**Background**

Panel builders switch heaters and small motors with three-phase solid state relays. A relay loses about 1.5 W per ampere, summed over its phases, and fails early if its base runs hot. They need a heat sink that carries the relay on a control cabinet's upright panel and passes its heat to the cabinet air.

**Goals**

- Keep the relay's base at or below 80 °C in 40 °C air at 25 A per phase (75 A summed, 113 W), using the fan described below.
- Carry 12 A summed without a fan.
- Let a fitter change the relay from the front while the sink stays on the panel.
- Factory cost of €9 or less at 20,000 a year.

**Constraints**

- Room on the panel, without fan: 115 mm wide, 170 mm high, 90 mm deep. Mass up to 850 g.
- Three-phase relay: base 105 x 74 mm, four M4 screws on 92 x 48 mm, tightened to 1.8 N·m. It needs a seat flat within 0.1 mm, Ra 3.2 µm or better.
- The same sink must take single-phase modules of 35 A, 20 or 34 mm wide and up to 94 mm long, with two M5 screws 80 mm apart.
- Fan: 80 mm square frame, 38 mm deep, four M4 screws on a 71.5 mm square, delivering 150 m³/h in place.
- Panel: flat sheet, four M5 screws with 10 mm washers, 91 mm across and 90 mm up.
- Protective earth: a ring lug 8 mm across on an M4 screw of its own, on bare metal.
- A hand or screwdriver may put 150 N on the seat in any direction.

**Design reasoning**

## Where 40 degrees can go

The relay loses 75 A x 1.5 W/A = 113 W and may run 40 K above the air, so the whole path may have 40 / 113 = 0.35 K/W. A single module at 35 A loses 53 W. Without the fan, 12 A gives 18 W.

The mechanical loads are small: 150 N on the seat, and screw tension. Heat sets the metal, and the fan, relay and panel screws set the section's outline.

## Getting heat from the front to the air

The relay faces the fitter and the sink is screwed to the panel behind it. The body therefore needs a seat in front, a flange behind, and a core between them that carries heat to the fins. Air should rise along the length.

| Layout | For | Against |
|---|---|---|
| Plate with long fins pointing at the panel | Fins start under the relay | Filling the 90 mm depth takes fins of about 80 mm; with 9.5 mm gaps that is over 8:1, hard on an extrusion die. Needs added feet |
| One 8 mm central web with side fins | Simple solid die | Fins reaching the same width grow from 19.5 to 30.5 mm, adding 10 x 11 x 2 mm² of section, or 89 g. The relay overhangs the web by 33 mm |
| Two 4 mm walls with a duct between | Relay overhangs by 22 mm; the duct is a chimney | Needs a hollow die |

I take the two walls. The duct is 22 x 70 mm and runs right through. Its faces add 184 mm x 150 mm = 0.028 m² of surface.

## Fins for a fan and for still air

Each side has five fins, 2 mm thick and 19.5 mm long, at a pitch of 11.5 mm. The gaps are 9.5 mm. For still air rising 150 mm at about 30 K, the best gap works out near 8 mm, so these are slightly open. Halving the pitch would leave 3.75 mm, which chokes still air and makes the die tongues over 5:1.

About 860 mm of section outline meets the air, leaving out the seat and the underside. Over 150 mm of length that is 0.13 m².

The drops at 113 W with the fan:

- Air warming, mean: 1 K.
- Surface to air: 113 / (49 W/m²K x 0.13 m²) = 18 K. The 49 is an estimate for turbulent flow.
- Along the walls: 113 x 0.070 / (3 x 200 W/mK x 0.0012 m²) = 11 K.
- Across the seat to the relay's edge, at 113 W / (0.074 x 0.105 m²) = 14,500 W/m²: 14,500 x (0.022 m)² / (2 x 200 W/mK x 0.0053 m) = 3 K.
- Grease, 0.1 mm at 1 W/mK under the relay: 1.5 K.

The relay's base comes to about 75 °C. A length of 110 mm, just longer than the relay, would raise the surface and wall drops by 36% and end near 85 °C. Hence 150 mm.

## Metal and process

The cost aim rules out assembled fins and brackets: everything is one piece.

- **Die casting** gives the shape, but common casting alloys conduct about half as well. The wall drop grows from 11 to about 22 K and the relay passes 80 °C.
- **Milling from solid** starts with 3.2 kg of metal to leave 0.72 kg.
- **Extrusion** in aluminium 6063-T6 conducts about 200 W/mK and forms fins, duct and screw channels in one pass. The year's need is 3 km of profile, which carries the cost of a hollow die.

| Feature of the one body | Process | What it asks of the shape |
|---|---|---|
| Section, aluminium 6063-T6 | Extrusion | Symmetric void, 0.4 mm corner radii, round fin tips |
| Clear anodising | Whole lengths, before sawing | Contact faces cut afterwards |
| Length | Sawing | Square ends |
| Channel threads | Drill jig and M4 tap | Bores extruded at 3.3 mm, the M4 core size |
| Panel slots | End milling | Round ends, reached from the flat underside |
| Seat and its holes | Facing, drilling, tapping | 0.5 mm of stock; through holes |

Anodising insulates. Doing it before cutting leaves the seat, the threads and the sawn ends bare without masks, which serves both the earth path and the cost.

## A seat for two kinds of relay

The seat is 80 mm wide and 5.3 mm thick after facing. An extruded face this wide has a looser flatness tolerance than 0.1 mm, so it is faced last.

Four M4 holes on 92 x 48 mm open above the top fins, and two M5 holes 80 mm apart open into the duct. Threads in the seat let the relay come off from the front. On the seat face every hole mouth has a 0.25 mm chamfer, so no burr lifts the relay. The M4 screws must end less than 17 mm below the seat face, where the first fin lies.

At 1.8 N·m an M4 screw pulls about 1.8 / (0.2 x 0.004) = 2,250 N. Over 5 mm of thread, with about 50 mm² in shear, that is 45 MPa, under half of the alloy's shear yield of about 98 MPa.

## Fan and earth screws in the section

Four screw channels lie on the fan's 71.5 mm square. The lower pair is 4.5 mm above the panel; the fan's frame reaches 4.25 mm past its screws, so it clears the panel by 0.25 mm. The lower channels stand between ribs with a 2.4 mm mouth. The upper ones open through the seat's underside, about 3.2 mm wide where threaded. Both mouths are narrower than the 4 mm screw, which stays captive.

All four are tapped 12 mm deep at the fan end. The lower pair is also tapped at the other end, giving an earth screw on either side. The 8 mm lug sits on the bare sawn face and clears the panel by 0.5 mm.

## Holding to the panel

The base is 100 mm wide and 3.5 mm thick. Its flanges stand 10 mm outside the seat on each side, so a driver reaches the panel screws from the front. The slots are 5.5 mm wide, 8 mm deep and open outward, so they accept panel holes drilled slightly too far apart.

The panel screws are loaded most by a pull at a corner of the seat, 40 mm across, 75 mm up and 80 mm out. Of each newton, the nearest screw takes 1/4 + 40/182 + 75/180 = 0.89 for a pull outward, 80/182 = 0.44 across and 80/180 = 0.44 along. In the worst oblique direction that is 150 x √(0.89² + 0.44² + 0.44²) = 163 N. Bending 50 mm of flange at the wall, 30.5 mm away, gives 49 MPa against a proof stress of 170.

The same force pressed on the seat's rim is worst above a fan thread, where 2 mm of metal is left: 150 N x 4.25 mm / (10 mm x (2 mm)² / 6) = 96 MPa, if 10 mm of length carries it. A screwdriver's tip at the very corner is shared by about half that length, which gives some 190 MPa, over the proof stress, and may dent the rim there. The seat must therefore grow thicker upward before release; the 90 mm of depth leaves room.

Each washer bears on about 36.5 mm² beside its slot. At 5 kN of screw tension that is 137 MPa.

## Fitting it

The factory assembles nothing and buys in no parts. The installer greases the seat, starts all relay screws by hand and tightens them crosswise. The fan goes on next, blowing upward. The base is then screwed to the panel with the passages vertical, and the body is earthed before the relay is wired.

## Check against the brief

| Target | Verdict |
|---|---|
| Relay base 80 °C or less at 75 A | To be tested; about 75 °C estimated |
| 12 A without fan | To be tested; 18 W / (5 W/m²K x 0.13 m²) = 28 K at the surface, about 70 °C at the relay |
| Relay changed from the front | Met; all its screws enter from the seat |
| €9 or less | Not costed; one piece, one profile and unmasked anodising serve it, but prices for profile, anodising and machining must be summed before release |
| 115 x 170 x 90 mm | Met: 100 x 150 x 80 mm |
| 850 g | Met: about 720 g |
| Relay and module screws | Met: 92 x 48 mm and 80 mm |
| Module at 35 A | To be tested, with the fan; its 53 W is under half of the relay's heat |
| M4 screws at 1.8 N·m | Met: 45 MPa in the thread |
| Seat flat within 0.1 mm, Ra 3.2 | To be tested on finished parts |
| Panel and earth interfaces | Earth met: 8 mm lug on a bare sawn face, 0.5 mm off the panel. Panel screws fit 91 x 90 mm at nominal sizes only; their washers' 0.1 mm stays open |
| Fan interface | Screws met on a 71.5 mm square; the frame's 0.25 mm to the panel is nominal, to be summed with tolerances and tested with real fans; if it vanishes, the channels must sit higher |
| 150 N on the seat | Met at the flange, 49 MPa against 170; open at the rim above the fan threads, to be tested once the seat is thicker |

Weak spots still open:

- The side passages are open outward, which keeps the die simple but lets fan air escape. Losing a quarter of it raises the surface drop to about 23 K and uses up nearly all the margin. If the flow stayed laminar, the target would be missed. A heater block test must settle both; if it fails, the sides need covers or the sink more of the 170 mm allowed.
- The panel washers sit 0.1 mm from the radius at the foot of the ribs. Panel holes may be too far apart, but hardly too close. Tolerances can use up that gap, so the ribs must become narrower.

design.py (build123d, millimetres) builds the pieces and their assembly, and ends with product, the parts list, where each made piece names the folder of its shop programs. Its other words: bodies: what moves as one, the first standing still; order: each copy with the way it comes from, and how far; stands: false if it is held, hung or bolted down; mounted: what a wall, door or bench holds; part_of: the larger machine; carries: the load of its use; yearly: how many are made in a year; spec: the ratings, loads, sizes and flows of such a product; tools: tool points with their payload; tolerances: datums, sizes and fits that matter, by piece.

FILE: design.py
"""Heat sink for a three-phase solid state relay: one length of aluminium extrusion."""

from build123d import *


LENGTH = 150
HEIGHT = 80
SEAT_W, SEAT_T = 80, 5.3
SEAT_STOCK = 0.5  # faced off to leave the seat flat and bare
SEAT_FLATNESS, SEAT_RA = 0.1, 3.2
CHAMFER = 0.25  # the seat's rim and the mouths of its holes
BASE_W, BASE_T = 100, 3.5  # flat underside
WALL_T = 4
DUCT_W, DUCT_H = 22, 70
CORNER_R = 0.4  # every corner of the extruded section

FIN_COUNT = 5  # on each side
FIN_SPAN = 69  # tip to tip
FIN_T = 2
FIN_PITCH = 11.5
FIN_Z = 16  # middle of the lowest fin

# Screw channels: an 80 mm fan's standard 71.5 square, extruded at the core size of M4
FAN_PITCH = 71.5
CHANNEL_Z = 4.5  # axis of the lower pair
CHANNEL_D = 3.3
CHANNEL_MOUTH = 2.4
RIB_W, RIB_H = 8.5, 7  # the pair of ribs round each lower channel

# Threads in the channels: four at the far end for the fan; the lower pair at the near end
# for an earth screw on either side, whose ring lug and toothed washer bear on the bare sawn face
CHANNEL_THREAD, CHANNEL_THREAD_DEPTH = 4, 12
FAN_END = Location((0, LENGTH / 2, CHANNEL_Z + FAN_PITCH / 2), (-90, 0, 0))
EARTH_END = Location((0, -LENGTH / 2, CHANNEL_Z), (90, 0, 0))
FAN_SCREWS = [FAN_END * place for place in GridLocations(FAN_PITCH, FAN_PITCH, 2, 2)]
EARTH_SCREWS = [EARTH_END * place for place in GridLocations(FAN_PITCH, 0, 2, 1)]

# Open slots for M5 panel screws (ISO 273 medium) with ISO 7089 washers, 91 apart across the base
SLOT_W, SLOT_DEPTH = 5.5, 8
SLOT_PITCH = 90

# Tapped holes in the seat
RELAY_THREAD, RELAY_ACROSS, RELAY_ALONG = 4, 48, 92  # M4: 105 x 74 three-phase relay, 4.8 slots open from 90
MODULE_THREAD, MODULE_ALONG = 5, 80  # M5: standard 20 or 34 mm thyristor module
TAPPED = {
    RELAY_THREAD: GridLocations(RELAY_ACROSS, RELAY_ALONG, 2, 2).locations,
    MODULE_THREAD: GridLocations(0, MODULE_ALONG, 1, 2).locations,
}


def profile():
    """The extruded section: x across, y up from the underside of the base."""
    standing = (Align.CENTER, Align.MIN)
    with BuildSketch() as section:
        # Base, core and seat
        Rectangle(BASE_W, BASE_T, align=standing)
        Rectangle(DUCT_W + 2 * WALL_T, HEIGHT, align=standing)
        with Locations((0, HEIGHT - SEAT_T)):
            Rectangle(SEAT_W, SEAT_T + SEAT_STOCK, align=standing)
        # Fins with round tips
        with Locations([(0, FIN_Z + i * FIN_PITCH) for i in range(FIN_COUNT)]):
            SlotOverall(FIN_SPAN, FIN_T)
        # Ribs and mouths of the lower channels
        with GridLocations(FAN_PITCH, 0, 2, 1):
            Rectangle(RIB_W, RIB_H, align=standing)
            with Locations((0, CHANNEL_Z)):
                Rectangle(CHANNEL_MOUTH, RIB_H - CHANNEL_Z, align=standing, mode=Mode.SUBTRACT)
        # Screw channels; the upper pair opens through the underside of the seat
        with Locations((0, CHANNEL_Z)), GridLocations(FAN_PITCH, FAN_PITCH, 2, 2, align=standing):
            Circle(CHANNEL_D / 2, mode=Mode.SUBTRACT)
        # Air duct
        with Locations((0, HEIGHT - SEAT_T - DUCT_H / 2)):
            Rectangle(DUCT_W, DUCT_H, mode=Mode.SUBTRACT)
        # Die radii; the fin tips are round already
        tip_x = (FIN_SPAN - FIN_T) / 2
        fillet(section.vertices().filter_by(lambda v: abs(abs(v.X) - tip_x) > 0.01), CORNER_R)
    return section.face()


def make_heat_sink():
    section = profile()
    with BuildPart() as sink:
        with BuildSketch(Plane.XZ):
            add(section)
        extrude(amount=LENGTH / 2, both=True)
        # Faced seat with a broken rim
        split(bisect_by=Plane.XY.offset(HEIGHT), keep=Keep.BOTTOM)
        chamfer(sink.faces().sort_by(Axis.Z)[-1].edges(), CHAMFER)
        # Panel slots in both flanges
        with BuildSketch():
            with GridLocations(BASE_W, SLOT_PITCH, 2, 2):
                SlotOverall(2 * SLOT_DEPTH, SLOT_W)
        extrude(amount=BASE_T, mode=Mode.SUBTRACT)
        # Tapped holes through the seat
        for thread, places in TAPPED.items():
            with Locations((0, 0, HEIGHT)), Locations(places):
                CounterSinkHole(thread / 2, thread / 2 + CHAMFER, SEAT_T, counter_sink_angle=90)
        # Fan and earth threads
        with Locations(FAN_SCREWS + EARTH_SCREWS):
            Hole(CHANNEL_THREAD / 2, CHANNEL_THREAD_DEPTH)
    return sink.part


if __name__ == "__main__":
    heat_sink = make_heat_sink()
    assembly = Compound(children=[
        Location((0, 0, 0)) * heat_sink,  # Heat sink-1
    ])

product = {
    "name": "Solid state relay heat sink",
    "yearly": 20000,
    "pieces": {
        # Anodised in whole lengths by the extruder: every cut face is bare.
        "Heat sink": {"folder": "heat_sink", "material": "aluminium 6063-T6", "finish": "anodised aluminium"},
    },
    "bodies": {"frame": ["Heat sink-1"]},
    "order": [{"put": ["Heat sink-1"]}],
    "stands": False,
    "mounted": ["Heat sink-1"],
    "part_of": "control cabinet",
    "carries": [{"on": ["Heat sink-1"], "newtons": 150}],  # the relay, and a screwdriver on its terminals
    "tolerances": {"Heat sink": {
        # Cut faces only; the extruded section follows EN 12020-2
        "general": f"ISO 2768-mK; seat flat {SEAT_FLATNESS}, Ra {SEAT_RA}",
        "datums": [[0, 0, HEIGHT], [BASE_W / 2, 0, BASE_T / 2], [0, -LENGTH / 2, BASE_T / 2]],
    }},
    "spec": {
        "size": [BASE_W, LENGTH, HEIGHT],
        "grams": 720,
        "celsius": [-30, 80],
        "mates": [
            ["Heat sink-1", "sink 20"],
            ["Heat sink-1", "sink 34"],
            ["Heat sink-1", f"M{RELAY_THREAD}"],  # three-phase relay
            ["Heat sink-1", f"holes {FAN_PITCH}"],  # 80 mm fan
        ],
        "swap": {"pull": [0, 0, 1], "grip": "Heat sink-1", "live": False, "tools": True},
        # The sink is not live: these are its relay's ratings. Such sinks are rated by the sum of the phases.
        "volts": 480, "amps": 75, "phases": 3, "amps_per_phase": 25, "hz": 50, "watts_lost": 113,
        # The installer's fan, to keep the relay's base under 80 C; an ordinary one (45 m3/h) serves to 60 W
        "cooling": "AF",
        "fan": {"kind": "80 x 80 x 38 high-speed", "m3_per_h": 150, "at_pa": 80, "air_celsius": 40},
    },
}
